Many households cook on gas and want a hob that looks like part of the worktop, not a steel box set into it. They want one strong flame for a wok, two for everyday pans and one gentle flame for sauces. They light it with one hand, several times a day, and it must still light with a match in a power cut. If a flame blows out, its gas must stop by itself. The top should wipe clean, and the pan rests, burner tops and knobs should lift off by hand.

The product is a built-in, four-burner gas hob for a standard 60 cm kitchen unit, often with a drawer below. It must pass EN 30.

We are a mid-sized appliance maker. We press, weld, turn, mill, mould, cast light metals, bend tube, plate, powder-coat and enamel, and we assemble and leak-test. Outside suppliers cover foundry work, forging, glass, extrusions, rubber, springs and electrical parts.

| Need | Target or limit |
|---|---|
| Volume | 40,000 a year |
| Factory cost | at most €90 |
| Worktop | cut-out 560 × 480 mm, 30 to 40 mm thick |
| Outline on worktop | within 600 × 570 mm, lapping the cut-out by 10 mm or more |
| Depth below worktop surface | at most 80 mm |
| Mass | at most 17 kg |
| Gas | natural, 20 mbar; convertible to bottled |
| Inlet | G1/2 male, rear right; takes 30 N·m from a spanner |
| Leak test | 150 mbar |
| Full heat | wok 3.3 kW or more; everyday 1.5 kW or more; small 1.3 kW or less |
| Lowest flame, small burner | 0.5 kW or less on either gas |
| Pan load | 150 N on any burner |
| Smallest pan base | 90 mm; 130 mm on the wok burner |
| Knob | 100 N push, 1.5 N·m twist, 20,000 uses |
| Boil-over | 0.5 litre stays out of the inside |
| Mains | 230 V, 50 Hz |

**Design reasoning**

### What the cut-out leaves

The cut-out fixes the plan. A tray of 555 × 475 mm drops in with 2.5 mm a side, and its rim rests on the worktop. The top is 590 × 510 mm and laps the cut-out by 15 mm.

Depth is tighter. The tray hangs 40.2 mm below the worktop surface and the inlet reaches 28 mm further: 68.2 mm. That decides where the gas pipe runs. A 16 mm pipe under the taps would push everything down by at least its own diameter, to 84 mm, over the limit. So the pipe lies beside the taps.

### A flat top that carries pans

A pressed steel top is the obvious rival. Bending stiffness goes with E·t³: 1.5 mm steel gives 210 × 3.375 = 709, and 8 mm glass gives 70 × 512 = 35,800, fifty times more. Steel would need pressed ribs, which catch dirt. Toughened glass, 8 mm thick, weighs 5.2 kg with its holes. At 12 mm it would take 7.8 kg of the 17 kg for stiffness we don't need.

Glass must not touch steel. It lies on foam tape, 1 mm above the tray's rim. The outer feet of the pan supports stand 283 mm from the middle, over that tape at the front and just outside its rounded corners at the rear, so the worktop lies close under their load.

Screws through the glass would show. Instead, four steel brackets are bonded under it and screwed through the tray's floor. Foam tape would creep under the steady push of the squeezed seals, so the bond is silicone adhesive, 4 × 15 × 80 = 4,800 mm². The price is that the glass comes off only after its screws are undone from below.

### Burners, and where the hand goes

The wok burner is front left and the small one front right, with the knobs in a row in front of the small one. Its centre is 115 mm from the nearest knob's edge, so pans up to 230 mm wide stay clear. The wok burner is 200 mm from the nearest knob.

Gas at 20 mbar leaves a jet at √(2 × 2,000 / 0.68) = 77 m/s. With a discharge factor of 0.8 and 37.8 MJ/m³, a 1.45 mm bore (1.65 mm²) gives 3.8 kW, 0.95 mm gives 1.65 kW and 0.75 mm gives 1.0 kW.

One large ring would leave the middle of a wok cold. Two separately fed rings would need a second tap way, tube and injector, which the cost aim rules out. So one injector feeds both: the mixture spreads under a centre cap and crosses four bridges to the outer ring.

Crowns and cups are die-cast aluminium. The crowns' flame slots open upwards, so the die needs no slides for them; an enamelled steel cap closes them.

### A tap that fails shut

Electronic flame sensing with solenoid valves needs mains, and so fails the match test. A thermocouple makes its own current. It holds a magnet in the tap, which keeps a spring-loaded seal open; if the flame dies, the seal shuts.

Pressing the knob 4 mm does three jobs. The first 2 mm moves a drive pin down out of a notch, so the knob cannot turn by accident. After 0.5 mm of free travel, two pins with 45° faces turn the push sideways and lift the seal 1.5 mm. The press also closes the ignition switch. Turning 90° gives full flame and 160° gives low.

A 100 N push reaches the pins' tips. The push pin stands 3.5 mm out of its guide there, so it sees 350 N·mm / 1.53 mm³ = 230 MPa. With 20,000 uses as well, both pins are case-hardening steel with hard points.

The magnet's arm points 40° rearward. Straight sideways, it would leave only 9 mm before the next tap for the thermocouple lead.

Cost settles the family: one forged brass body serves all four burners. Only the conical plug, with a metering groove 0.6, 1 or 2 mm wide, and the low-flame screw differ. That screw is reached through the knob's hole.

### Bringing the gas in

The steel rail is 16 × 1 mm. All four burners draw 0.21 l/s, which is 1.4 m/s in its 14 mm bore, so no tap starves another. Taps clamp over holes in its wall, each on a rubber washer; this saves four threaded branches.

The fitter's 30 N·m must not twist the rail. The inlet's 24 mm hexagon is keyed and brazed into a steel plate with two screws 56 mm apart, which take 540 N each. The hexagon also stands 12 mm below the tray for a second spanner. A thimble of steel gauze with 0.2 mm openings is pressed into the inlet's 12 mm bore and keeps coarser grit out of the taps; the model shows only its frame. About a third of its 230 mm² is open, so the gas passes at under 3 m/s and loses only a few of its 2,000 Pa. Aluminium tubes of 6 mm lead from taps to cups.

### Keeping soup out

Half a litre spread over the glass is about 2 mm deep. The cups' necks stand 9 mm above the glass, and enamelled dishes press sponge rings onto it round each burner. Silicone caps plug the knob holes.

### Iron fingers

One large pan support would be awkward in a sink, so there are two, at roughly 2 kg each. Fingertips stand on a 72 mm circle, or 112 mm at the wok burner.

With 150 N on four fingers, an outer one carries 37.5 N × 85 mm = 3,190 N·mm at a section of 81 mm³: 39 MPa. A 6 mm steel rod would see 150 MPa, close to a flame. Enamelled grey iron, sand-cast, wins. The inner spine also twists; we estimate 70 MPa there, and 106 MPa if a pan rests on two fingers.

### Tools for 40,000 a year

This volume pays for dies. The tray is drawn from 0.8 mm galvanised steel; stainless would cost more where nobody sees it. Dishes (0.8 mm) and caps (2 mm) are pressed and enamelled, with generous bends. Tap bodies are forged with draft, and their cones are bored and finished last. Plugs, spindles and injectors are turned. Tap covers are die-cast zinc, and knobs are moulded ABS, nickel-plated.

We buy the glass, magnets, thermocouples, electrodes, switches, spark generator, terminal block, tapes, adhesive, sponge seals, inlet strainer, tube fittings and screws.

### Order of assembly

Braze the rail's fittings, flush the rail and press the strainer into its inlet. Build the taps and clamp them on, all outside the tray. Lower this gas train in and screw it down. Add tubes and cups, tighten and leak-test. Fit the electrical parts. Bond the brackets to the glass, let them cure, then lower the glass and screw it from below. Dishes, wok base, worktop clamps, knobs, crowns, caps and supports follow.

### Check against the brief

- Volume: the processes suit 40,000 a year; cycle times and tool life have yet to be worked out to show it.
- Cost: not costed, so €90 stays open until parts and assembly are priced, before release. The shared tap body, galvanised tray, single wok injector and clamped taps serve it.
- Worktop: met; 5 mm total clearance, and the clamps take 30 to 50 mm, where 30 to 40 is asked.
- Outline: met, 590 × 510 mm within 600 × 570, with 15 mm lap for the 10 required.
- Depth: met, 68.2 mm to the end of the inlet, of 80 allowed.
- Mass: met, at about 14.6 kg against 17.
- Gas: met for natural gas; conversion means new injectors, whose bores are still to be calculated, and turning the low-flame screws home, all reached from above.
- Inlet: G1/2 met; 30 N·m to be tested.
- Leak test at 150 mbar: to be tested on every hob.
- Full heat: met for the small burner, 1.0 kW where 1.3 is the most. The wok's 3.7 kW (3.3 needed) and the everyday burners' 1.65 kW (1.5 needed) rest on an assumed discharge factor and leave out losses in the tap's 3 mm port and the tubes, so neither is shown. Add these losses and measure; if heat falls short, the injectors need wider bores.
- Lowest flame: about 0.4 kW on natural gas, to be tested. On bottled gas the everyday burners' screw, with its 0.4 mm bore, would give the small burner about 0.55 kW. So the small burner has a third kind of screw, with a 0.3 mm bore: met by calculation, at 0.55 × (0.3 / 0.4)² = 0.31 kW, below the 0.5 kW limit. So small a flame must be tested for staying alight.
- Pan load: to be tested, above all on two fingers.
- Smallest pan: met, 72 and 112 mm between fingertips for bases of 90 and 130 mm.
- Knob push, twist and life: to be tested.
- Boil-over: to be tested.
- Mains: met, a 230 V, 1 W generator.
- Lighting: one hand presses and turns the knob; with a match, the tap needs no mains.
- Lifting off: met for pan supports, caps and crowns, which lie loose; the pull that frees the knobs' clips is to be tested.
- EN 30, flame failure and heat above a drawer: to be tested.

Two weak spots remain. Gas passes the transfer pin through gaps only 0.8 mm wide, which could catch grit; these and the narrow way beside the push pin cost the wok burner about 4 per cent. A pin jammed by grit would hold the safety seal open and let gas escape after the flame has died, so the inlet elbow has its strainer, and the brazed rail is flushed before the taps go on. Grains finer than the gauze's 0.2 mm still pass, and the pin has only 0.1 mm clearance a side, so its free return must be tested with fine dust. Temperatures at the adhesive and seals are estimates until measured.

design.py (build123d, millimetres) builds the pieces and their assembly, and ends with product, the parts list, where each made piece names the folder of its shop programs. Part 1 of 2:

FILE: design.py
"""Built-in 60 cm gas hob: glass top, four burners, safety taps and spark ignition."""
from math import cos, radians, sin, tan

from build123d import *


# Tray and glass. Heights of the tray and of the taps count from the tray's underside.
TRAY_W, TRAY_D, TRAY_H, TRAY_CORNER, TRAY_BEND = 555, 475, 41, 27, 10
TRAY_T, RIM, RIM_BEND = 0.8, 8, 2  # the rim's bend ends inside the cut-out, so its flat lies on the worktop
TRAY_Z = 28  # the inlet reaches this far under the tray
SEAT_R, SEAT_RAMP, SEAT_H = 22, 24, 9  # raised seats for the cups
VENT_L, VENT_W, VENT_Z, VENT_PITCH = 14, 6, 13, 28.3
VENTS = [-204] + [k * VENT_PITCH for k in range(-4, 9)]
GLASS_W, GLASS_D, GLASS_T, GLASS_CORNER = 590, 510, 8, 8
BED, TAPE_T, GASKET_T = 1, 1.5, 2.5  # the glass lies on foam tape 1 above all steel, and on its gasket 1.8 above the worktop
TOP = TRAY_H + BED + GLASS_T
PILOT, CLEAR, CLINCH_D = 2.7, 4, 5.4  # holes for the 3.5 tapping screws and the M4 clinch nuts

# Burners. Their heights count from the top of the glass.
COLUMN, MIDDLE, ROW = 145, 35, 102
BURNERS = [("Wok", -COLUMN, MIDDLE - ROW), ("Medium", -COLUMN, MIDDLE + ROW),
           ("Medium", COLUMN, MIDDLE + ROW), ("Small", COLUMN, MIDDLE - ROW)]  # in the order of the knobs
CAP_R = {"Small": 26.5, "Medium": 36, "Wok": 64, "Centre": 30}
CAP_Z = {"Small": 25, "Medium": 25, "Wok": 28, "Centre": 34}
DISH_R = {"Small": 71, "Medium": 71, "Wok": 85.5}
DISH_SCREW = {"Small": 23.5, "Medium": 26, "Wok": 40}
PORTS = {"Small": 24, "Medium": 36, "Wok": 60, "Centre": 12}  # flame slots under the caps
JET = {"Small": 0.75, "Medium": 0.95, "Wok": 1.45}
METER_W = {"Small": 0.6, "Medium": 1, "Wok": 2}  # width of the plugs' metering grooves, in step with the jets' areas
LOW_JET = {"Small": 0.3, "Medium": 0.4, "Wok": 0.6}
LOW_SET = {"Small": 0.04, "Medium": 0.06, "Wok": 0.2}  # how far they stand off their seats, for 0.4, 0.65 and 1.5 kW on natural gas
CAP_T, RING_R, DISH_Z = 2, 42.5, 6
DISH_T, DISH_FLAT, DISH_CORD, PORT_W, PORT_H = 0.8, 46, 5, 1.3, 4.5
CUP_R, CUP_WALL, NECK_Z, FLANGE_Z, JET_Z, CUP_FOOT, CUP_PORT = 15, 2.5, 9, 2, -18, 12, 25
CROWN_Z, BASE_Z, BRIDGE_W, CENTRE_R, SLOPE_Z = 10, 12, 16, 33, 24.5
THROAT_Z, NEST_H, LIGHTER_ANGLE = -6, 6, 135
SPARK_GAP, PROBE_ANGLE = 3.5, 24  # the electrode stands behind its burner and the thermocouple beside it

# Pan supports, from the middle bar and the top of the glass.
FRAME_X, FRAME_Y, FRAME_W, FRAME_Z, FRAME_H, SPINE_X = 292, 206, 18, 4, 8, 5.5
PAN_Z, BAR_W, BAR_H, TIP_H, LEG_LEAN, SHORT_OUTER, SHORT_INNER = 43, 6.5, 8.5, 5, 8.5, 61, 47
REACH, WOK_REACH, PAD_END = 36, 56, 119  # from the burner's centre
PAD_H, PAD_RAMP = 2, 20  # a pan slides up onto the wok's pads
FOOT_D, FOOT_STEM = 11, 5
LUG_Z, LUG_T, LUG_OUT = -GLASS_T - FRAME_Z, 4, 7  # the cups' lugs carry the same feet, upside down under the glass
FEET = [(x, y * (FRAME_Y - FRAME_W / 2)) for x in (22, FRAME_X - FRAME_W / 2) for y in (-1, 1)]

# Knobs
KNOB_X, KNOB_Y, KNOB_PITCH, KNOB_Z = 31.5, -202.5, 57.5, TOP + 7.5
KNOB_R, KNOB_DISC, KNOB_H, GRIP_W = 20, 3.5, 21.5, 11.5
KNOB_WALL, KNOB_HOLE, CLIP_T, CLIP_L, CLIP_SEAT = 1.8, 32, 0.3, 12, 3
TAPS = [KNOB_X + k * KNOB_PITCH for k in range(4)]

# Safety taps. A pressed knob leaves its notch, crosses a free gap and lifts the safety seal until the magnet stops it
NOTCH, FREE, LIFT, SPARE = 2, 0.5, 1.5, 1
PRESS, FULL, LOW = NOTCH + FREE + LIFT, 90, 160
ARM_Z, RAIL_Z, GAS_Z, BODY_Z = 11.5, 17, 20, 33.5
ARM_R, ARM_ANGLE = 8.5, 40  # the magnet's arm points rearward, past the next tap
MAIN_D, BYPASS_D, BYPASS_Z, BYPASS_Y, BALL_D = 3, 2, GAS_Z + 3.5, 12.5, 2.5
INLET_X, OUTLET_Y, RAIL_OFF, CLAMP_SCREW, COVER_SCREW, BARREL_R = -13, 30, 18.5, 11, 13, 9.25
NOSE_X, WAY_X, SEAT_X, MAGNET_X, ARM_END = 1, -0.4, -9, -19, -30  # along the arm
CONE_Z, CONE_R, CONE_TOP, TAPER = 15.5, 4.5, 28, tan(radians(5))
PLUG_TOP, HEAD_R, WASHER_Z, SPINDLE_Z, PUSH_Z, PIN_Z, COVER_Z = 41, 5.3, 26.2, 31.5, 37, 40.5, 44
SPINDLE_D, FLAT, PIN_D, POINT_R, NOSE_R, NOSE_AF, PUSH_HEAD = 8, 1.5, 2.5, 0.2, 2.9, 4.4, 6
WASHER_Y, SPIGOT_Y, WASHER_L, WASHER_W = RAIL_OFF - 9.5, RAIL_OFF - 5.5, 13, 10.6
EAR_T, COVER_R, SEAL_T, SQUEEZE, O_RING_BORE, O_RING_W = 3, 10, 2.5, 0.4, 4.1, 1.3
SPINDLE_L = KNOB_Z + KNOB_H - KNOB_WALL - SPINDLE_Z
PUSH_L = PUSH_Z - (NOTCH + FREE) - (ARM_Z + NOSE_X + POINT_R)
SLOT_Z = PIN_Z - PRESS - SPARE - PIN_D / 2
SPRINGS = {"Spindle": (5.8, 0.6, PUSH_Z - WASHER_Z - 0.5), "Safety": (6.5, 0.5, SEAT_X - SEAL_T - MAGNET_X)}  # outside, wire, fitted

# Pipes, brackets and electrics
RAIL_D, RAIL_WALL, RAIL_BEND, RAIL_HOLE = 16, 1, 32, 6.3
RAIL_Y, RAIL_START, INLET = KNOB_Y - RAIL_OFF, -50, (240, 187)
RAIL_PATH = [(RAIL_START, RAIL_Y), (INLET[0], RAIL_Y), (INLET[0], INLET[1] - 3.5)]
G_HALF, G_PITCH, G_LENGTH = 20.96, 1.814, 16  # ISO 228 G1/2
ELBOW_AF, ELBOW_TOP, PLATE_W, PLATE_L, PLATE_T, PLATE_SCREW = 24, 30, 37, 72, 3, 28
TUBE_D, TUBE_WALL, TUBE_BEND, TUBE_IN = 6, 0.8, 18, 13
OLIVE_D, OLIVE_L, OLIVE_CONE, OLIVE_SEAT = 8, 4.5, 1.5, 9.3  # DIN 3862 double-cone ring, in a 60 degree seat
DETOURS = [[(TAPS[0], -140), (-COLUMN, -140)], [(TAPS[1], 30), (-COLUMN, 30)],
           [(TAPS[2], -150), (108, -115), (108, 10), (COLUMN, 50)], [(TAPS[3], -128), (COLUMN, -128)]]
TUBE_PATHS = [[(tap, KNOB_Y + OUTLET_Y - TUBE_IN), *via, (x, y - CUP_PORT + TUBE_IN)] for tap, via, (_, x, y) in zip(TAPS, DETOURS, BURNERS)]
ANGLE_T, BRACKET_Y, NUT_IN, NUT_OFF = 1.5, 110, 11, 25
ANGLES = {"Glass bracket": (80, 18.5, TRAY_H - TRAY_T, 18, [(NUT_IN, -NUT_OFF), (NUT_IN, NUT_OFF)], CLINCH_D),
          "Rail bracket": (20, 26, 22, 0, [(18, 0)], PILOT)}  # width, foot, leg, lip, holes and their size
GLASS_BRACKETS = [Location((x * (TRAY_W / 2 - TRAY_BEND), y * BRACKET_Y, TRAY_T), 90 + 90 * x) for x in (-1, 1) for y in (-1, 1)]
RAIL_BRACKETS = [Location((RAIL_START + 15, RAIL_Y + RAIL_D / 2, TRAY_T), 90), Location((INLET[0] - RAIL_D / 2, -165, TRAY_T), 180)]
CLAMPS, BRACKET_SCREWS = [[(x * (TRAY_W / 2 - TRAY_BEND - NUT_IN), y * (BRACKET_Y + s * NUT_OFF)) for x in (-1, 1) for y in (-1, 1)] for s in (-1, 1)]
ROCKER_L, ROCKER_W, ROCKER_H, ROCKER_T, ROCKER_HOLE = 70, 22, 17, 2.5, 5  # the worktop clamps
GENERATOR, GENERATOR_SCREW, TERMINAL, TERMINAL_SCREW, EARTH, GLAND = (0, 200), 40, (85, 205), 14, (115, 220), (140, 210)


def polar(r, angle):
    return r * cos(radians(angle)), r * sin(radians(angle))


def turned(points, plane=Plane.XY, blend=()):
    """An outline of (radius, height), revolved about the plane's normal; blend numbers the corners that are filleted."""
    with BuildPart() as part:
        with BuildSketch(Plane.XZ) as outline:
            Polygon(*points, align=None)
            for k in blend:
                fillet(outline.vertices().sort_by_distance(points[k])[0], 0.8)
        revolve(axis=Axis.Z)
    return plane * part.part


def ring(inner, outer, low, high, plane=Plane.XY):
    return turned([(inner, low), (outer, low), (outer, high), (inner, high)], plane)


def sheet_section(points, bend, thickness):
    """The section of a bent sheet, from its middle line."""
    with BuildSketch() as section:
        with BuildLine():
            FilletPolyline(*points, radius=bend)
        trace(line_width=thickness)
    return section.sketch


def round_pressing(points, bend, thickness):
    with BuildPart() as part:
        with BuildSketch(Plane.XZ):
            add(sheet_section(points, bend, thickness))
        revolve(axis=Axis.Z)
    return part.part


def drilling(at, along, d, depth, tap=0, tap_depth=0, ream=0, point=0.3, **_):
    """A drilled hole with its point, tapped or reamed."""
    wide, deep = (tap / 2, tap_depth) if tap else (ream / 2, depth)
    mouth = [(wide, -1), (wide, deep), (d / 2, deep)] if wide else [(d / 2, -1)]
    return turned([(0, -1), *mouth, *[(d / 2, depth)] * (not ream), (0, depth + point * d)], Plane(at, z_dir=along))


def tube_port(at, along, way, length):
    """M10 x 1 port for a 6 mm tube with nut and olive: thread, tube bore, gas way and cone seat."""
    holes = [dict(d=9, depth=9, tap=10, pitch=1, tap_depth=7.5), dict(d=TUBE_D + 0.2, depth=TUBE_IN + 0.5),
             dict(d=way, depth=length), dict(d=OLIVE_D, depth=OLIVE_SEAT, point=cos(radians(30)))]
    return [dict(hole, at=at, along=along) for hole in holes]


def probes(size):
    """Where the electrode and the thermocouple stand."""
    wok = size == "Wok"
    return [polar(CAP_R[size] + SPARK_GAP + wok, a) for a in (90, 90 + (PROBE_ANGLE if wok else -PROBE_ANGLE))]


def glass_hole(size):
    return probes(size)[0][1] + 8


def along_x(z):
    return Plane((0, 0, z), x_dir=(0, 1, 0), z_dir=(1, 0, 0))


# ---- Tray and glass

def tray_form(inset):
    with BuildPart() as form:
        with BuildSketch(Plane.XY.offset(inset)):
            RectangleRounded(TRAY_W - 2 * inset, TRAY_D - 2 * inset, TRAY_CORNER - inset)
        extrude(amount=TRAY_H)
        fillet(form.edges().group_by(Axis.Z)[0], TRAY_BEND - inset)
        with Locations((0, 0, TRAY_H - TRAY_T + inset)):
            Box(TRAY_W + 80, TRAY_D + 80, 5, align=(Align.CENTER, Align.CENTER, Align.MIN))
        fillet(form.faces().filter_by(Plane.XY).sort_by(Axis.Z)[1].inner_wires().edges(), RIM_BEND + inset)
    return form.part


def tray_pressing():
    edge = SEAT_R + SEAT_RAMP + 6
    seat = round_pressing([(0, SEAT_H), (SEAT_R, SEAT_H), (SEAT_R + SEAT_RAMP, 0), (edge, 0)], 10, TRAY_T)
    with BuildPart() as tray:
        add(tray_form(0))
        add(tray_form(TRAY_T), mode=Mode.SUBTRACT)
        with Locations([(x, y, TRAY_T / 2) for _, x, y in BURNERS]):
            Cylinder(edge, 5, mode=Mode.SUBTRACT)
            add(seat)
    return tray.part


RAIL_SCREWS = [tuple((place * Pos(ANGLES["Rail bracket"][4][0])).position)[:2] for place in RAIL_BRACKETS]
FLOOR_HOLES = [*[(x + s * CUP_FOOT, y, CLEAR) for _, x, y in BURNERS for s in (-1, 1)],
               *[(*at, CLEAR) for at in RAIL_SCREWS], *[(*at, 5) for at in CLAMPS + BRACKET_SCREWS],
               *[hole for s in (-1, 1) for hole in ((GENERATOR[0] + s * GENERATOR_SCREW, GENERATOR[1], CLEAR),
                                                    (TERMINAL[0], TERMINAL[1] + s * TERMINAL_SCREW, CLEAR), (INLET[0], INLET[1] + s * PLATE_SCREW, 5.5))],
               (*EARTH, 4.3), (*GLAND, 12.3), (*INLET, 29)]


def make_tray():
    with BuildPart() as tray:
        add(tray_pressing())
        with BuildSketch():
            RectangleRounded(TRAY_W + 2 * RIM, TRAY_D + 2 * RIM, TRAY_CORNER + RIM)
        extrude(amount=TRAY_H + 1, both=True, mode=Mode.INTERSECT)
        with BuildSketch():
            for x, y, d in FLOOR_HOLES:
                with Locations((x, y)):
                    Circle(d / 2)
        extrude(amount=SEAT_H + 2, mode=Mode.SUBTRACT)
        with BuildSketch(Plane.XZ.offset(TRAY_D / 2)):
            with Locations([(x, VENT_Z) for x in VENTS]):
                SlotOverall(VENT_L, VENT_W)
        extrude(amount=3, both=True, mode=Mode.SUBTRACT)
    return tray.part


def make_glass():
    with BuildPart() as glass:
        with BuildSketch():
            RectangleRounded(GLASS_W, GLASS_D, GLASS_CORNER)
        extrude(amount=-GLASS_T)
        chamfer(glass.edges().filter_by(Plane.XY), 1)
        for size, x, y in BURNERS:
            with Locations((x, y)):
                Hole(glass_hole(size))
        with Locations([(x, KNOB_Y) for x in TAPS]):
            Hole(KNOB_HOLE / 2)
    return glass.part


def make_tape(length, depth, corner, width, thickness):
    """A closed loop of foam tape under the glass."""
    with BuildPart() as tape:
        with BuildSketch():
            RectangleRounded(length, depth, corner)
            offset(amount=-width, mode=Mode.SUBTRACT)
        extrude(amount=-thickness)
    return tape.part


def make_angle(name):
    """A bracket: foot along x with the screw holes, leg along z, and a lip for the glass."""
    (width, foot, leg, lip, holes, d), half = ANGLES[name], ANGLE_T / 2
    end = [(half, leg - half), (lip, leg - half)] if lip else [(half, leg)]
    with BuildPart() as angle:
        with BuildSketch(Plane.XZ):
            add(sheet_section([(foot, half), (half, half), *end], 1.5 * ANGLE_T, ANGLE_T))
        extrude(amount=width / 2, both=True)
        with Locations(holes):
            Cylinder(d / 2, 3 * ANGLE_T, mode=Mode.SUBTRACT)
    return angle.part


def make_bracket_bond():
    """Silicone adhesive on primed faces, cured on a jig. It holds the glass down on its squeezed foam tapes"""
    width, _, leg, lip, *_ = ANGLES["Glass bracket"]
    with BuildPart() as bond:
        with Locations((lip, 0, leg)):
            Box(lip - 2 * ANGLE_T, width, BED, align=(Align.MAX, Align.CENTER, Align.MIN))
    return bond.part


def rocker_pressing(length, width):
    half = [(25, 6), (28, ROCKER_H), (length / 2, ROCKER_H)]
    with BuildPart() as rocker:
        with BuildSketch(Plane.YZ):
            add(sheet_section([*[(-y, z) for y, z in half[::-1]], (0, 0), *half], 4.5, ROCKER_T))
        extrude(amount=width / 2, both=True)
    return rocker.part


def make_worktop_clamp():
    """Stowed along the tray. Turned across, it stands with one foot on the tray and one under a worktop 30 to 50 thick, and rocks on its crest under the screw's head."""
    with BuildPart() as clamp:
        add(rocker_pressing(ROCKER_L, ROCKER_W))
        Hole(ROCKER_HOLE / 2)
    return clamp.part


# ---- Pipes

def pipe(path, d, wall, bend):
    with BuildPart() as part:
        with BuildLine() as line:
            FilletPolyline(*path, radius=bend)
        with BuildSketch(Plane(path[0], z_dir=Vector(path[1]) - Vector(path[0]))):
            Circle(d / 2)
            Circle(d / 2 - wall, mode=Mode.SUBTRACT)
        sweep(path=line.wire())
    return part.part


def make_feed_tube(k):
    return pipe(TUBE_PATHS[k], TUBE_D, TUBE_WALL, TUBE_BEND)


def make_rail():
    with BuildPart() as rail:
        add(pipe(RAIL_PATH, RAIL_D, RAIL_WALL, RAIL_BEND))
        with Locations([(x + INLET_X, RAIL_Y + RAIL_D / 2) for x in TAPS]):
            Cylinder(RAIL_HOLE / 2, RAIL_D / 2, rotation=(90, 0, 0), mode=Mode.SUBTRACT)
    return rail.part


RAIL_PLUG_D, RAIL_PLUG_T = RAIL_D - 2 * RAIL_WALL - 0.1, 3
ELBOW_BORE = dict(at=(0, 0, -TRAY_Z), along=(0, 0, 1), d=12, depth=TRAY_Z + RAIL_Z + 6)
ELBOW_SOCKET = dict(at=(0, -ELBOW_AF / 2, RAIL_Z), along=(0, 1, 0), d=15.5, depth=9, ream=RAIL_D + 0.03)
ELBOW_RELIEF_D, ELBOW_RELIEF_W = 18, 3
STRAINER_R, STRAINER_L, STRAINER_IN = ELBOW_BORE["d"] / 2 + 0.01, 14, 5  # its collar grips the elbow's bore, 5 above the mouth
PLATE_HOLES = [dict(at=(0, s * PLATE_SCREW, 0), along=(0, 0, 1), d=4.2, depth=PLATE_T + 3, tap=5, pitch=0.8, tap_depth=PLATE_T + 1.6) for s in (-1, 1)]


def make_rail_plug():
    return ring(0, RAIL_PLUG_D / 2, 0, RAIL_PLUG_T)


def make_inlet_elbow():
    """Its hexagon stands out under the tray, where the fitter holds it with a second spanner."""
    r, shoulder = G_HALF / 2, G_LENGTH - TRAY_Z
    relief = shoulder - ELBOW_RELIEF_W
    with BuildPart() as elbow:
        with BuildSketch(Plane.XY.offset(shoulder)):
            RegularPolygon(ELBOW_AF / 2, 6, major_radius=False)
        extrude(amount=ELBOW_TOP - shoulder)
        add(turned([(0, -TRAY_Z), (r - 1.5, -TRAY_Z), (r, 1.5 - TRAY_Z), (r, relief), (ELBOW_RELIEF_D / 2, relief), (ELBOW_RELIEF_D / 2, shoulder), (0, shoulder)]))
        add([drilling(**ELBOW_BORE), drilling(**ELBOW_SOCKET)], mode=Mode.SUBTRACT)
    return elbow.part


def make_strainer():
    """The frame of a thimble. Its gauze, which is not drawn, closes the windows and the upper end."""
    with BuildPart() as strainer:
        add(turned([(4, 0), (STRAINER_R, 0), (STRAINER_R, 2), (4.5, 2), (4.5, STRAINER_L), (4, STRAINER_L)]))
        with Locations((0, 0, STRAINER_L / 2 + 1)):
            Box(12, 5, 9, mode=Mode.SUBTRACT)
            Box(5, 12, 9, mode=Mode.SUBTRACT)
    return strainer.part


def make_inlet_plate():
    """Keyed on the elbow's hexagon and screwed to the tray, it keeps the fitter's torque off the rail."""
    with BuildPart() as plate:
        with BuildSketch():
            RectangleRounded(PLATE_W, PLATE_L, 6)
            RegularPolygon(ELBOW_AF / 2 + 0.05, 6, major_radius=False, mode=Mode.SUBTRACT)
        extrude(amount=PLATE_T)
        add([drilling(**hole) for hole in PLATE_HOLES], mode=Mode.SUBTRACT)
    return plate.part


def hex_nut(across, bore, low, high, plane=Plane.XY):
    with BuildPart() as nut:
        with BuildSketch(plane.offset(low)):
            RegularPolygon(across / 2, 6, major_radius=False)
            Circle(bore / 2, mode=Mode.SUBTRACT)
        extrude(amount=high - low)
    return nut.part


OLIVE_TIP, OLIVE_TAIL = OLIVE_D / 2 - OLIVE_CONE * tan(radians(30)), OLIVE_SEAT + OLIVE_CONE - OLIVE_L


def make_tube_nut():
    """DIN 3871, M10 x 1 for 6 mm tube; its plain nose is coned like the seat."""
    nose = OLIVE_TAIL + OLIVE_CONE
    with BuildPart() as nut:
        add(hex_nut(11, TUBE_D + 0.2, -6, -2))
        add(turned([(3.1, -2), (5, -2), (5, 5.5), (4.3, 6), (4.3, nose), (OLIVE_D / 2, nose), (OLIVE_TIP, OLIVE_TAIL), (3.1, OLIVE_TAIL)]))
    return nut.part


def make_olive():
    front = OLIVE_TAIL + OLIVE_L
    return turned([(TUBE_D / 2, OLIVE_TAIL), (OLIVE_TIP, OLIVE_TAIL), (OLIVE_D / 2, OLIVE_TAIL + OLIVE_CONE), (OLIVE_D / 2, OLIVE_SEAT), (OLIVE_TIP, front), (TUBE_D / 2, front)])


# ---- Safety tap

ARM = along_x(ARM_Z).rotated((0, 0, -ARM_ANGLE))


def arm_web():
    """It fills the room between the slanted arm and the parting of the dies."""
    length = 1.5 - ARM_END
    with BuildPart() as web:
        with BuildSketch(Plane.XZ) as root:
            with Locations((0, ARM_Z)):
                RectangleRounded(length - 0.5, 2 * ARM_R + 2.3, 4, align=(Align.MAX, Align.CENTER))
        extrude(amount=-length * sin(radians(ARM_ANGLE)), taper=3)
        split(bisect_by=Plane(ARM.origin, z_dir=ARM.x_dir), keep=Keep.BOTTOM)
        split(bisect_by=ARM.offset(-length))
        extrude(root.sketch, 1.5, taper=20)
    return web.part

def tap_forging():
    rail = Plane((0, -RAIL_OFF, RAIL_Z), z_dir=(1, 0, 0))
    spigot = Plane((INLET_X, 0, RAIL_Z), x_dir=(0, 0, 1), z_dir=(0, -1, 0))
    with BuildPart() as body:
        with BuildSketch(Plane.XZ):  # barrel
            with Locations((0, ARM_Z + 15)):
                SlotCenterToCenter(30, 2 * BARREL_R, rotation=90)
            split(bisect_by=Plane.YZ)
        revolve(axis=Axis.Z)
        add([ring(0, ARM_R, ARM_END - 1.5, 0, ARM), arm_web()])  # magnet arm
        with BuildSketch(Plane.XZ):  # ears for the cover
            with Locations((0, BODY_Z - 4)):
                RectangleRounded(2 * COVER_SCREW + 11, 22, 4)
        extrude(amount=4, both=True, taper=5)
        with BuildSketch(spigot):  # saddle
            SlotOverall(2 * CLAMP_SCREW + 8, 9)
        extrude(amount=RAIL_OFF - 1, taper=3)
        with BuildSketch(spigot):
            RectangleRounded(WASHER_W + 6.5, WASHER_L + 6.5, 5)
        extrude(amount=RAIL_OFF - 4.5, taper=3)
        add(ring(0, RAIL_D / 2, -40, 40, rail), mode=Mode.SUBTRACT)
        with BuildSketch(spigot.offset(WASHER_Y)):  # oblong pocket, which takes the washer only in line with the rail
            RectangleRounded(WASHER_W + 0.8, WASHER_L + 0.8, 3)
        extrude(amount=8, taper=-5, mode=Mode.SUBTRACT)
        add(turned([(0, WASHER_Y), (3.1, WASHER_Y), (2.8, SPIGOT_Y), (0, SPIGOT_Y)], spigot))
        add(turned([(0, 0), (9, 0), (7, OUTLET_Y), (0, OUTLET_Y)], Plane((0, 0, GAS_Z), z_dir=(0, 1, 0))))  # outlet
        with BuildSketch(Plane((0, 0, BODY_Z - 4), x_dir=(1, 0, 0), z_dir=(0, 1, 0))):  # boss for the low-flame screw
            RectangleRounded(11.5, 20, 3)
        extrude(amount=BYPASS_Y + 5, taper=3)
        with BuildSketch(Plane.XZ):  # drafted stock on top
            with Locations((0, BODY_Z + 1.5)):
                Rectangle(80, 50, align=(Align.CENTER, Align.MAX))
        extrude(amount=OUTLET_Y + 5, both=True, taper=4, mode=Mode.INTERSECT)
    return body.part


TAP_WELL = dict(at=(0, 0, BODY_Z), along=(0, 0, -1), d=8.5, depth=BODY_Z - CONE_Z + 2.3)
TAP_WAY = dict(at=tuple(ARM.offset(ARM_END).origin), along=tuple(ARM.z_dir), d=6, depth=WAY_X - ARM_END)  # its point stops the transfer pin with its cone under the push pin, and leaves play for the seal to shut

TAP_PORT = tube_port((0, OUTLET_Y, GAS_Z), (0, -1, 0), MAIN_D, OUTLET_Y - 3.5)
GATE_Z, GATE_L, GATE_GROOVE, GATE_LIFT, GATE_THREAD, GATE_PITCH = GAS_Z + 2.2, 7.2, 3, 1, 5, 0.5  # the low-flame screw, from its seat
GATE_TAPPED = dict(at=(0, BYPASS_Y, BODY_Z), along=(0, 0, -1), d=GATE_THREAD - GATE_PITCH, depth=5.6, tap=GATE_THREAD, pitch=GATE_PITCH, tap_depth=4.8)
GATE_SEAT = dict(at=(0, BYPASS_Y, BODY_Z), along=(0, 0, -1), d=2.5, depth=BODY_Z - GAS_Z - 0.5)
TAP_HOLES = [dict(at=(INLET_X, -SPIGOT_Y, RAIL_Z), along=(0, 1, 0), d=3.5, depth=SPIGOT_Y + 9),
             dict(at=(0, -BARREL_R, BYPASS_Z), along=(0, 1, 0), d=BYPASS_D, depth=BARREL_R + BYPASS_Y - 1.5),  # the bypass is drilled across the cone
             dict(at=(0, -BARREL_R, BYPASS_Z), along=(0, 1, 0), d=2.3, depth=BALL_D, ream=BALL_D - 0.03),  # and its mouth is shut by a ball
             *[dict(at=(INLET_X, 1 - RAIL_OFF, RAIL_Z + s * CLAMP_SCREW), along=(0, 1, 0), d=2.5, depth=9.5, tap=3, tap_depth=8.5) for s in (-1, 1)],
             *[dict(at=(s * COVER_SCREW, 0, BODY_Z), along=(0, 0, -1), d=2.5, depth=7.5, tap=3, tap_depth=6) for s in (-1, 1)]]
CHAMBER_D, MAGNET_THREAD, MAGNET_TAPPED, LIP_R, LIP_H = 12, 13, 7, 3.3, 0.6
CONE = [(CONE_R + (z - CONE_Z) * TAPER, z) for z in (CONE_Z - 1.5, BODY_Z)]


def make_tap_body():
    """A V-groove round the way leaves a narrow lip for the safety seal."""
    with BuildPart() as body:
        add(tap_forging())
        split(bisect_by=Plane.XY.offset(BODY_Z), keep=Keep.BOTTOM)
        split(bisect_by=ARM.offset(ARM_END))
        add([turned([(0, CONE[0][1]), *CONE, (0, BODY_Z)]), ring(0, CHAMBER_D / 2, ARM_END, SEAT_X, ARM),
             turned([(LIP_R, SEAT_X), (LIP_R + LIP_H, SEAT_X + LIP_H), (LIP_R + 2 * LIP_H, SEAT_X)], ARM),
             ring(0, MAGNET_THREAD / 2, ARM_END, ARM_END + MAGNET_TAPPED, ARM), Pos(0, BYPASS_Y) * ring(0, O_RING_BORE / 2, GATE_Z, BODY_Z),
             *[drilling(**hole) for hole in (TAP_WELL, TAP_WAY, GATE_TAPPED, GATE_SEAT, *TAP_PORT, *TAP_HOLES)]], mode=Mode.SUBTRACT)
    return body.part


GATE_OUTLINE = [(0.95, -0.8), (1.5, 0.7), (1.5, 2.2), (2, 2.4), (2, GATE_L - 0.5), (GATE_THREAD / 2, GATE_L), (GATE_THREAD / 2, BODY_Z - GATE_Z)]
GATE_CROSS = dict(at=(1.5, 0, 1.4), along=(-1, 0, 0), d=1.2, depth=3.5)


def gate_jet(size):
    return dict(at=(0, 0, GATE_OUTLINE[0][1]), along=(0, 0, 1), d=LOW_JET[size], depth=2)


def make_low_flame_screw(size):
    """Screwed home, its needle shuts the seat and only its bore feeds the flame; backed off, gas also passes round the needle."""
    length = BODY_Z - GATE_Z
    with BuildPart() as screw:
        add(turned([(0, GATE_OUTLINE[0][1]), *GATE_OUTLINE, (0, length)]))
        add([ring(PIN_D / 2, O_RING_BORE, GATE_GROOVE, GATE_GROOVE + O_RING_W), drilling(**gate_jet(size)), drilling(**GATE_CROSS)], mode=Mode.SUBTRACT)
        with Locations((0, 0, length)):
            Box(GATE_THREAD + 1, 0.8, 2.4, mode=Mode.SUBTRACT)
    return screw.part


PLUG_OUTLINE = [(CONE_R, CONE_Z), (CONE_R + (CONE_TOP - CONE_Z) * TAPER, CONE_TOP), (HEAD_R, CONE_TOP), (HEAD_R, PLUG_TOP)]
PLUG_STEPS = [(SPINDLE_D + 0.1, WASHER_Z), (O_RING_BORE, WASHER_Z - O_RING_W), (PIN_D + 0.1, CONE_Z)]  # spindle, O-ring, push pin
PLUG_WAY = dict(at=(*polar(2.1, -30), CONE_Z), along=(0, 0, 1), d=3.2, depth=8.6, point=0)
PLUG_PORTS = [dict(at=(*polar(5.2, FULL - turn), z), along=(*polar(-1, FULL - turn), 0), d=d, depth=depth)  # full flame, and the feed of the bypass
              for turn, d, z, depth in ((FULL, MAIN_D, GAS_Z, 3.2), (LOW - 13, 2.5, BYPASS_Z, 2.6))]
METER_D = 8  # the metering groove is swept by a disc, from the main port until it runs out near low flame
METER_PATH = [polar(CONE_R + (GAS_Z - CONE_Z) * TAPER - depth + METER_D / 2, -angle) for angle, depth in ((8, 0.95), (28, 0.4), (48, 0))]


def make_tap_plug(size):
    with BuildPart() as plug:
        add(turned([(0, CONE_Z), *PLUG_OUTLINE, (0, PLUG_TOP)]))
        add([*[ring(0, d / 2, z, PLUG_TOP) for d, z in PLUG_STEPS], *[drilling(**hole) for hole in (PLUG_WAY, *PLUG_PORTS)]], mode=Mode.SUBTRACT)
        with BuildSketch(Plane.XY.offset(GAS_Z)):
            SlotArc(Edge.make_three_point_arc(*METER_PATH), METER_D)
        extrude(amount=METER_W[size] / 2, both=True, mode=Mode.SUBTRACT)
        with BuildSketch(Plane.XY.offset(SLOT_Z)):
            Rectangle(PIN_D + 0.1, 3 * HEAD_R)
        extrude(amount=10, mode=Mode.SUBTRACT)
    return plug.part


NECK_R, NECK_TOP, HOOD_H = SPINDLE_D / 2 + 2, COVER_Z + 2, GATE_LIFT + 1.8


def make_tap_cover():
    """The drive pin rests in a notch at off; pressed, it runs in a track between two stops. A hood stops the low-flame screw while its O-ring is still in the bore."""
    track, ceiling, roof, bore = 8.3, PIN_Z + PIN_D / 2 - NOTCH, PLUG_TOP + 1, SPINDLE_D / 2 + 0.05
    with BuildPart() as cover:
        add(turned([(0, BODY_Z), (COVER_R, BODY_Z), (COVER_R - 0.3, COVER_Z - 0.8), (COVER_R - 1.1, COVER_Z), (NECK_R, COVER_Z), (NECK_R, NECK_TOP), (0, NECK_TOP)]))
        with BuildSketch(Plane.XY.offset(BODY_Z)):
            SlotCenterToCenter(2 * COVER_SCREW, 7.5)
        extrude(amount=EAR_T, taper=2)
        with BuildSketch(Plane.XY.offset(BODY_Z)):
            SlotCenterToCenter(2 * BYPASS_Y, 8.4, rotation=90)
            split(bisect_by=Plane.XZ, keep=Keep.BOTTOM)
        extrude(amount=HOOD_H, taper=2)
        with BuildSketch(Plane.XY.offset(BODY_Z)):
            Polygon((0, 0), *[polar(20, 90 + LOW * k / 2) for k in range(3)], align=None)
            with PolarLocations(10, 2, 90, LOW, endpoint=True):
                Rectangle(20, PIN_D + 0.5)
            Circle(track, mode=Mode.INTERSECT)
        extrude(amount=ceiling - BODY_Z, taper=1.5, mode=Mode.SUBTRACT)
        with Locations((0, 0, ceiling)):
            Box(PIN_D + 0.18, track - 0.3, NOTCH, align=(Align.CENTER, Align.MIN, Align.MIN), mode=Mode.SUBTRACT)
        add(turned([(0, BODY_Z), (5.8, BODY_Z), (5.55, roof), (bore + 0.05, roof), (bore, NECK_TOP), (0, NECK_TOP)]), mode=Mode.SUBTRACT)
        with GridLocations(2 * COVER_SCREW, 0, 2, 1):
            Hole(1.7)
        with Locations(Plane((0, BYPASS_Y, BODY_Z), z_dir=(0, 0, -1))):
            CounterBoreHole(1.8, GATE_THREAD / 2 + 0.25, GATE_LIFT, HOOD_H)
    return cover.part


FLAT_Z = KNOB_Z + 1 - SPINDLE_Z
SPINDLE_POCKET = dict(at=(0, 0, 0), along=(0, 0, 1), d=PUSH_HEAD + 0.2, depth=PUSH_Z + 1 - SPINDLE_Z, point=0)
SPINDLE_HOLE = dict(at=(0, SPINDLE_D / 2, PIN_Z - SPINDLE_Z), along=(0, -1, 0), d=2.3, depth=SPINDLE_D + 1, ream=PIN_D - 0.02)


def make_spindle():
    """Its hollow end reaches down over the spring, for a long guide in the plug."""
    with BuildPart() as spindle:
        add(ring(0, SPINDLE_D / 2, 0, SPINDLE_L))
        chamfer(spindle.edges().sort_by(Axis.Z)[-1], 0.5)
        with Locations((0, SPINDLE_D / 2 - FLAT, FLAT_Z)):
            Box(SPINDLE_D, FLAT, SPINDLE_L, align=(Align.CENTER, Align.MIN, Align.MIN), mode=Mode.SUBTRACT)
        add([drilling(**SPINDLE_POCKET), drilling(**SPINDLE_HOLE)], mode=Mode.SUBTRACT)
    return spindle.part


PUSH_PIN = [(0, -PUSH_L), (POINT_R, -PUSH_L), (PIN_D / 2, PIN_D / 2 - POINT_R - PUSH_L), (PIN_D / 2, 0), (PUSH_HEAD / 2, 0), (PUSH_HEAD / 2, 1), (0, 1)]
TRANSFER_PIN = [(0, SEAT_X), (NOSE_R - 0.5, SEAT_X), (NOSE_R, SEAT_X + 0.5), (NOSE_R, NOSE_X - NOSE_R), (POINT_R, NOSE_X - POINT_R), (0, NOSE_X - POINT_R)]


def make_push_pin():
    return turned(PUSH_PIN)


def make_transfer_pin():
    """A hard 90 degree nose that the push pin drives aside; gas passes along its four flats."""
    with BuildPart() as pin:
        add(turned(TRANSFER_PIN))
        Box(NOSE_AF, NOSE_AF, -3 * SEAT_X, mode=Mode.INTERSECT)
    return pin.part


def make_magnet():
    with BuildPart() as magnet:
        add(turned([(0, ARM_END - 9), (2, ARM_END - 9), (2, ARM_END - 5), (6.5, ARM_END - 5), (6.5, ARM_END + 5), (5, ARM_END + 5),
                    (5, MAGNET_X), (1.3, MAGNET_X), (1.3, MAGNET_X - 3 - LIFT), (0, MAGNET_X - 3 - LIFT)]))
        add(hex_nut(16, 10, ARM_END - 5, ARM_END - 1))
    return magnet.part


def make_magnet_plunger():
    return turned([(0, MAGNET_X - 3), (1.25, MAGNET_X - 3), (1.25, SEAT_X - SEAL_T), (4.2, SEAT_X - SEAL_T), (4.2, SEAT_X), (0, SEAT_X)])


def make_spring(name):
    outside, wire, fitted = SPRINGS[name]
    return ring(outside / 2 - wire, outside / 2, 0, fitted)


def make_tap_washer():
    with BuildPart() as washer:
        with BuildSketch():
            RectangleRounded(WASHER_L, WASHER_W, 2.8)
            Circle(3.1, mode=Mode.SUBTRACT)
        extrude(amount=6)
        with Locations((0, 0, RAIL_OFF - WASHER_Y + SQUEEZE)):
            Cylinder(RAIL_D / 2, 20, rotation=(0, 90, 0), mode=Mode.SUBTRACT)
    return washer.part


CLAMP_L, CLAMP_W, CLAMP_T, CLAMP_Z = 2 * CLAMP_SCREW + 7.5, 12, 2.5, 6


def saddle_pressing(length, width):
    """Arched over the rail, whose axis is x."""
    forms = []
    for grown in (CLAMP_T, 0):
        with BuildSketch() as form:
            Rectangle(length, CLAMP_Z + grown, align=(Align.CENTER, Align.MIN))
            Circle(RAIL_D / 2 + grown)
            fillet([v for v in form.vertices() if v.Y > 1 and abs(v.X) < RAIL_D / 2], 3 + CLAMP_T - grown)
            split(bisect_by=Plane.XZ.offset(-1), keep=Keep.BOTTOM)
        forms.append(form.sketch)
    with BuildPart() as saddle:
        with BuildSketch(Plane.YZ):
            add(forms[0])
            add(forms[1], mode=Mode.SUBTRACT)
        extrude(amount=width / 2, both=True)
    return saddle.part


def make_saddle_clamp():
    with BuildPart() as clamp:
        add(saddle_pressing(CLAMP_L, CLAMP_W))
        with GridLocations(0, 2 * CLAMP_SCREW, 1, 2):
            Hole(1.7)
    return clamp.part


SWITCH_Y = 11.7


def make_switch():
    """Two hooks snap under the cover's rim."""
    inside, rim = COVER_R + 0.1, BODY_Z - COVER_Z
    with BuildPart() as switch:
        add(turned([(8, 0), (inside, 0), (inside, rim), (inside - 0.65, rim), (inside, rim - 1.5), (inside + 1, rim - 1.5), (inside + 1, 1.5), (8, 1.5)]))
        Box(30, 4, 30, rotation=(0, 0, -40), mode=Mode.INTERSECT)
        add(turned([(NECK_R + 0.2, 0), (COVER_R, 0), (COVER_R, 6), (8.5, 6), (8.5, 0.6), (NECK_R + 0.2, 0.6)]))
        with Locations((0, -SWITCH_Y, -2.5)):
            Box(10, 3, 11)
        with Locations((0, 2 - SWITCH_Y, 1.5)):
            Box(10, 2, 3)
    return switch.part


def make_switch_disc():
    grip = SPINDLE_D / 2 - 0.04
    return turned([(grip, 7.1), (6.8, 7.1), (6.8, 5.7), (8.3, 5.7), (8.3, 8.5), (grip, 8.5)])


def d_section(grown):
    """The flatted end of the 8 x 6.5 spindle."""
    with BuildSketch() as section:
        Circle(SPINDLE_D / 2 + grown)
        split(bisect_by=Plane.XZ.offset(FLAT - SPINDLE_D / 2 - grown))
    return section.sketch


def make_knob_clip():
    with BuildPart() as clip:
        with BuildSketch():
            add(d_section(CLIP_T))
            add(d_section(-0.04), mode=Mode.SUBTRACT)
            Rectangle(0.6, SPINDLE_D, align=(Align.CENTER, Align.MAX), mode=Mode.SUBTRACT)
        extrude(amount=-CLIP_L)
    return clip.part


def knob_form(inset):
    half, lean = GRIP_W / 2 - inset, 0.7
    with BuildPart() as form:
        with BuildSketch(Plane.XZ) as section:
            Polygon((0, 0), (KNOB_R + 1, 0), (KNOB_R + 1, KNOB_DISC - inset), (half + lean, KNOB_DISC - inset), (half, KNOB_H - inset), (0, KNOB_H - inset), align=None)
            mirror(about=Plane.YZ)
            fillet([v for v in section.vertices() if abs(v.X) < GRIP_W and v.Y < KNOB_DISC + 1], 1.8 + inset)
        extrude(amount=KNOB_R + 1, both=True)
        add(turned([(0, 0), (KNOB_R - inset, 0), (KNOB_R - inset - 0.8, KNOB_H), (0, KNOB_H)]), mode=Mode.INTERSECT)
    return form.part


def make_knob():
    boss, under = SPINDLE_D / 2 + 1.9, KNOB_DISC - KNOB_WALL
    with BuildPart() as knob:
        add(knob_form(0))
        fillet([e for e in knob.edges() if e.center().Z > 1 and (e.geom_type != GeomType.LINE or e.center().Z > KNOB_H - 0.1)], 0.6)
        add(knob_form(KNOB_WALL), mode=Mode.SUBTRACT)
        add(turned([(0, under), (boss, under), (boss + 0.3, KNOB_H - KNOB_WALL), (0, KNOB_H - KNOB_WALL)]) & knob_form(KNOB_WALL / 2))
        extrude(d_section(CLIP_T + 0.2), KNOB_H - KNOB_WALL - CLIP_SEAT, taper=0.8, mode=Mode.SUBTRACT)  # a lead, then the seat of the clip
        extrude(d_section(CLIP_T - 0.04), KNOB_H - KNOB_WALL, mode=Mode.SUBTRACT)
        with Locations((0, KNOB_R - 2, KNOB_H)):  # pointer
            Box(8, 9, 1, mode=Mode.SUBTRACT)
    return knob.part


def make_spindle_seal():
    """A cap that plugs the hole in the glass and wipes the spindle; it pulls out to reach the low-flame screw"""
    shaft, lip = (SPINDLE_D - SQUEEZE) / 2, KNOB_HOLE / 2 + SQUEEZE
    return turned([(shaft, 4), (shaft, 2.8), (10, 2.8), (lip - 2, 1), (lip - 1.8, -3), (lip, -3), (lip, 0), (lip + 2, 0), (lip + 1.6, 1.4), (lip + 0.6, 2.2), (lip - 1.6, 2.2), (10.4, 4)])


# ---- Burners

CUP_GAS, CUP_SEAT = GAS_Z - TOP, SEAT_H + TRAY_T - TOP


def arm_step(size):
    """Where a cup's arm drops under the glass."""
    edge, under = glass_hole(size), FLANGE_Z - CUP_WALL
    with BuildPart() as step:
        with BuildSketch(Plane.XZ):
            Polygon((edge - 8, under), (edge - 3, LUG_Z), (edge + 15, LUG_Z), (edge + 15, under), align=None)
        extrude(amount=8, both=True)
    return step.part


def cup_arm(size):
    """The dish screws squeeze the glass between the pads on two such arms and the dish's seal"""
    lug, under = glass_hole(size) + LUG_OUT, FLANGE_Z - CUP_WALL
    with BuildPart() as arm:
        with BuildSketch(Plane.XY.offset(under)):
            with Locations((CUP_R, 0)):
                Rectangle(lug - CUP_R, 3.4, align=(Align.MIN, Align.CENTER))
        extrude(amount=LUG_Z - LUG_T - under, taper=1.5)
        add(arm_step(size), mode=Mode.SUBTRACT)
        with Locations((lug, 0)):
            add(turned([(0, LUG_Z - LUG_T), (FOOT_D / 2 - 0.2, LUG_Z - LUG_T), (FOOT_D / 2, LUG_Z), (0, LUG_Z)]))
            Hole(FOOT_STEM / 2)
    return arm.part


def cup_casting(size):
    outer, floor, under = CUP_R + CUP_WALL, CUP_WALL / 2, FLANGE_Z - CUP_WALL
    with BuildPart() as cup:
        add(turned([(0, CUP_GAS - floor), (outer - 1.5, CUP_GAS - floor), (outer, under), (outer - 0.3, NECK_Z), (0, NECK_Z)]))
        with BuildSketch(Plane.XY.offset(under)):  # flange for the dish, the probes and their seals
            Polygon((-DISH_SCREW[size], 0), (DISH_SCREW[size], 0), *sorted(probes(size), reverse=True), align=None)
            offset(amount=6)
            Circle(CUP_R + 5)
            RectangleRounded(2 * DISH_SCREW[size] + 12, 12, 3)
            with Locations(probes(size)[0]):
                RectangleRounded(12, 12, 3)
        extrude(amount=CUP_WALL)
        with PolarLocations(0, 2):
            add(cup_arm(size))
        with GridLocations(2 * DISH_SCREW[size], 0, 2, 1):
            add(turned([(0, -4), (3.4, -4), (3.6, under), (3.3, DISH_Z - DISH_T), (0, DISH_Z - DISH_T)]))
        add(turned([(0, CUP_GAS + floor), (CUP_R - 2.5, CUP_GAS + floor), (CUP_R - 1.5, CUP_GAS + floor + 1), (CUP_R, NECK_Z), (0, NECK_Z)]), mode=Mode.SUBTRACT)
        add(turned([(0, CUP_GAS - 4.5), (5.2, CUP_GAS - 4.5), (5.5, CUP_GAS), (5, JET_Z), (0, JET_Z)]))
        add(turned([(0, 0), (4, 0), (4, 10), (7.7, 13), (7.3, CUP_PORT), (0, CUP_PORT)], Plane((0, 0, CUP_GAS), z_dir=(0, -1, 0))))
        with GridLocations(2 * CUP_FOOT, 0, 2, 1):
            add(turned([(0, CUP_SEAT), (3.4, CUP_SEAT), (3.7, CUP_GAS - floor), (0, CUP_GAS - floor)]))
        with Locations(probes(size)):
            Hole(3.1)
    return cup.part


CUP_WAY = tube_port((0, -CUP_PORT, CUP_GAS), (0, 1, 0), 4, CUP_PORT - 1)


def cup_holes(size):
    return [dict(at=(0, 0, JET_Z), along=(0, 0, -1), d=5.2, depth=JET_Z - CUP_GAS + 0.5, tap=6, pitch=0.75, tap_depth=8.7),
            *[dict(at=(s * CUP_FOOT, 0, CUP_SEAT), along=(0, 0, 1), d=PILOT, depth=9.5) for s in (-1, 1)],
            *[dict(at=(s * DISH_SCREW[size], 0, DISH_Z - DISH_T), along=(0, 0, -1), d=2.5, depth=7, tap=3, tap_depth=6) for s in (-1, 1)]]


def make_cup(size):
    with BuildPart() as cup:
        add(cup_casting(size))
        add([drilling(**hole) for hole in CUP_WAY + cup_holes(size)], mode=Mode.SUBTRACT)
    return cup.part


JET_AF, JET_HEAD, JET_SHANK, JET_RELIEF = 7, 5, 7.5, 1.5  # M6 x 0.75 hob injector
JET_BORE = dict(at=(0, 0, -JET_SHANK), along=(0, 0, 1), d=3, depth=JET_SHANK + 2)


def make_injector(size):
    with BuildPart() as injector:
        add(hex_nut(JET_AF, JET[size], 0, JET_HEAD))
        add(turned([(0, 0), (7.2, 0), (2.2, JET_HEAD), (0, JET_HEAD)]), mode=Mode.INTERSECT)
        add(turned([(0, -JET_SHANK), (2.5, -JET_SHANK), (3, 0.5 - JET_SHANK), (3, -JET_RELIEF), (2.45, -JET_RELIEF), (2.45, 0), (0, 0)]))
        add(drilling(**JET_BORE), mode=Mode.SUBTRACT)
    return injector.part


def dish_pressing(size):
    r, flat = DISH_R[size], DISH_Z - DISH_T / 2
    return round_pressing([(0, flat), (DISH_FLAT, flat), (r - 3, 3.6), (r + 3, -0.7), (r + 15, -0.7)], 3, DISH_T)


def make_wok_dish_seal():
    """A sponge bulb on the glass, with a lip that locates it in the hole."""
    edge, bead = glass_hole("Wok"), 4.8
    with BuildPart() as seal:
        with BuildSketch(Plane.XZ):
            with Locations((edge + bead / 2 + 0.5, bead / 3)):
                Circle(bead / 2)
            Polygon((edge - 1, -5), (edge, -5), (edge, 0), (edge + 2, 0), (edge + 2, 1.2), (edge - 1, 1.2), align=None)
        revolve(axis=Axis.Z)
    return seal.part

def dish_holes(size):
    return [(0, 0, 2 * (CUP_R + CUP_WALL) + 0.2), *[(s * DISH_SCREW[size], 0, 4) for s in (-1, 1)], *[(*at, 9) for at in probes(size)]]


def make_dish(size):
    with BuildPart() as dish:
        add(dish_pressing(size))
        Cylinder(DISH_R[size], 20, mode=Mode.INTERSECT)
        for x, y, d in dish_holes(size):
            with Locations((x, y)):
                Hole(d / 2)
    return dish.part


def cap_pressing(size):
    """The rim turns down round the crown's teeth."""
    r, z = CAP_R[size] - 1.4, -CAP_T / 2
    return round_pressing([(0, z), (r, z), (r + 4, z - 4), (r + 15, z - 4)], 3, CAP_T)


def make_cap(size):
    with BuildPart() as cap:
        add(cap_pressing(size))
        add(ring(RING_R if size == "Wok" else 0, CAP_R[size], -10, 1), mode=Mode.INTERSECT)
    return cap.part


def flame_slots(r, top, depth, angles):
    with BuildPart() as slot:
        with BuildSketch(Plane.YZ.offset(r)):
            with Locations((0, top - depth)):
                Trapezoid(PORT_W + 0.5, depth + 1, 93, align=(Align.CENTER, Align.MIN))
        extrude(amount=5)
    return [slot.part.rotate(Axis.Z, angle) for angle in angles]


def flame_ports(size, depth=PORT_H):
    return flame_slots(CAP_R[size] - 7, CAP_Z[size] - CAP_T, depth, [(k + 0.5) * 360 / PORTS[size] for k in range(PORTS[size])])


def throat_ribs(tube, top):
    """Four ribs slide down into the cup's neck, centre in it and stand on it; air passes between them"""
    with BuildPart() as ribs:
        with BuildSketch(Plane.XZ):
            Polygon((tube, THROAT_Z + 0.5), (CUP_R - 0.5, NECK_Z - 1.5), (CUP_R - 0.3, NECK_Z), (CUP_R + 2, NECK_Z), (CUP_R + 2.3, top), (tube, top), align=None)
        extrude(amount=2, both=True)
        with BuildSketch(Plane.YZ):
            Polygon((-0.7, THROAT_Z), (0.7, THROAT_Z), (1.4, top), (-1.4, top), align=None)
        extrude(amount=2 * CUP_R, mode=Mode.INTERSECT)
    return [ribs.part.rotate(Axis.Z, 45 + 90 * k) for k in range(4)]

def make_crown(size):
    r, top, floor = CAP_R[size] - 1, CAP_Z[size] - CAP_T, CROWN_Z + 2.5
    ledge, throat = top - PORT_H, 4 if size == "Small" else 5
    with BuildPart() as crown:
        add(turned([(throat, THROAT_Z), (throat + 2.2, THROAT_Z), (throat + 3.4, floor), (r - 2.2, floor), (r - 2, CROWN_Z), (r, CROWN_Z), (r, ledge),
                    (r - 1.6, ledge), (r - 1.85, top), (r - 4.5, top), (r - 4.9, floor + 2.2), (throat + 1.3, floor + 2.2)], blend=(2, 3, 10, 11)))
        add(throat_ribs(throat + 2, floor))
        add(flame_ports(size), mode=Mode.SUBTRACT)
    return crown.part


def make_wok_base():
    """Screwed down through the dish. The crown nests on its cone, and two sloping keys enter the crown's tunnels"""
    r, under, nest, ridge = CAP_R["Wok"] - 1, BASE_Z - 2, CENTRE_R - 3.6, BASE_Z + NEST_H
    crest = nest - NEST_H * tan(radians(30))
    with BuildPart() as base:
        add(turned([(7, THROAT_Z), (9.2, THROAT_Z), (10.5, ridge - 4), (crest, ridge - 4), (nest - 1.2, under), (r - 8, under), (r - 2.5, DISH_Z - 0.2), (r, DISH_Z - 0.2),
                    (r, DISH_Z + 2.3), (r - 2.2, DISH_Z + 2.3), (r - 7, BASE_Z), (nest, BASE_Z), (crest, ridge), (crest - 1.8, ridge), (crest - 2.6, ridge - 2), (8.5, ridge - 2)], blend=(2, 3, 12, 15)))
        with BuildSketch(Plane.XY.offset(BASE_Z)):
            with GridLocations(0, 2 * CENTRE_R - 4, 1, 2):
                RectangleRounded(BRIDGE_W - 5, 7, 2.5)
        extrude(amount=3.5, taper=30)
        with GridLocations(2 * DISH_SCREW["Wok"], 0, 2, 1):
            add(turned([(0, DISH_Z), (4, DISH_Z), (4.3, under), (0, under)]))
            add(turned([(0, DISH_Z), (1.6, DISH_Z), (1.9, BASE_Z), (0, BASE_Z)]), mode=Mode.SUBTRACT)
        with BuildSketch():  # four air inlets
            with PolarLocations(r + 0.5, 4):
                RectangleRounded(16, 22, 2)
        extrude(amount=BASE_Z, taper=-3, mode=Mode.SUBTRACT)
    return base.part


CENTRE_PORTS = [dict(at=(*polar(CENTRE_R - 1.5, a), SLOPE_Z + 1.4), along=tuple(Vector(*polar(-1, a), -1).normalized()), d=1.5, depth=7) for a in [45 + 90 * k + 15 * (n - 1.5) for k in range(4) for n in range(4)]]
TROUGH_Z, TUNNEL_Z = BASE_Z + 4, BASE_Z + 10


def tunnels():
    with BuildPart() as part:
        with BuildSketch(Plane.XY.offset(BASE_Z)):
            with PolarLocations(RING_R - 3, 4):
                Rectangle(28, BRIDGE_W - 4.6)
        extrude(amount=TUNNEL_Z - BASE_Z, taper=3)
    return part.solids()


def cross_lighter(inner, outer, ledge, top):
    """Walls and passage across the trough. Fed by notches in the walls and by air from below, it carries the flame from the outer slots to the inner ones"""
    middle = (inner + outer) / 2
    with BuildPart() as walls:
        with BuildSketch(Plane((middle, 0, TROUGH_Z + 1))):
            Rectangle(outer - inner - 1.5, 9.5)
        extrude(amount=top - TROUGH_Z - 1, taper=2)
    with BuildPart() as passage:
        with BuildSketch(Plane.YZ):
            Polygon((-1.7, TROUGH_Z), (1.7, TROUGH_Z), (2.3, top), (-2.3, top), align=None)
        extrude(amount=outer + 3)
        add(turned([(inner - 2, TROUGH_Z), (outer - 3.5, TROUGH_Z), (outer - 3, ledge), (outer + 2, ledge), (outer + 2, top), (inner - 2, top)]), mode=Mode.INTERSECT)
        with Locations((middle, 0)), GridLocations(5, 0, 2, 1):
            add(flame_slots(0.5, top, 3, (90, 270)))
    return [part.part.rotate(Axis.Z, LIGHTER_ANGLE) for part in (walls, passage)]


def wok_crown_casting():
    """An outer trough and a centre cup, joined by four bridges that are open underneath."""
    r, top, inner, centre_top = CAP_R["Wok"] - 0.5, CAP_Z["Wok"] - CAP_T, RING_R + 2.7, CAP_Z["Centre"] - CAP_T
    ledge, teeth, deck = top - PORT_H, CAP_R["Centre"] - 2.8, TUNNEL_Z + 2.5
    half, (walls, passage) = BRIDGE_W / 2, cross_lighter(inner, r - 3, ledge, top)
    with BuildPart() as bridge:  # its ribbed back centres the ring cap
        with BuildSketch(Plane.YZ):
            Polygon((0, TROUGH_Z), (half, TROUGH_Z), (half - 0.5, deck + 3), (half - 2, deck + 3), (3.5, deck + 0.5), (0.8, deck + 5), (0, deck + 5), align=None)
            mirror(about=Plane.YZ)
        extrude(amount=inner + 2)
        add(turned([(CENTRE_R - 2.6, TROUGH_Z), (inner + 1, TROUGH_Z), (inner + 1, deck - 0.7), (RING_R - 0.3, deck - 0.7), (RING_R - 0.6, deck + 6),
                    (CENTRE_R - 4.3, deck + 6), (CENTRE_R - 4.5, deck + 2)]), mode=Mode.INTERSECT)
    with BuildPart() as crown:
        add(turned([(inner - 0.5, TROUGH_Z), (r - 2.4, TROUGH_Z), (r - 2.1, BASE_Z), (r, BASE_Z), (r, ledge), (r - 2.1, ledge), (r - 2.35, top),
                    (r - 5, top), (r - 5.5, TROUGH_Z + 2.2), (inner + 2.5, TROUGH_Z + 2.2), (inner + 2, top), (inner, top)], blend=(1, 8, 9)))
        add(turned([(0, TUNNEL_Z), (CENTRE_R - 3.7, TUNNEL_Z), (CENTRE_R - 3.2, BASE_Z), (CENTRE_R, BASE_Z), (CENTRE_R + 0.2, TROUGH_Z), (CENTRE_R - 0.1, SLOPE_Z), (CENTRE_R - 4.6, SLOPE_Z + 4.5), (teeth + 0.15, centre_top - 3),
                    (teeth, centre_top), (teeth - 2.3, centre_top), (teeth - 2.8, deck), (0, deck)], blend=(1, 10)))
        with BuildSketch(Plane.XY.offset(TROUGH_Z)):  # feet of the bridges
            with PolarLocations((CENTRE_R + r - 8) / 2, 4):
                Rectangle(r - 6 - CENTRE_R, BRIDGE_W)
        extrude(amount=BASE_Z - TROUGH_Z, taper=3)
        with PolarLocations(0, 4):
            add(bridge.part)
        add(walls)
        add([passage, *tunnels(), *flame_ports("Wok"), *flame_ports("Centre", 3)], mode=Mode.SUBTRACT)
        add(flame_slots(inner - 1.5, top, PORT_H, [45 + 90 * k + a for k in range(4) for a in (-7.5, 7.5)]), mode=Mode.SUBTRACT)  # these light the centre
        with PolarLocations(18, 4, 45):
            Hole(2.5)
    return crown.part


def make_wok_crown():
    with BuildPart() as crown:
        add(wok_crown_casting())
        add([drilling(**hole) for hole in CENTRE_PORTS], mode=Mode.SUBTRACT)
    return crown.part
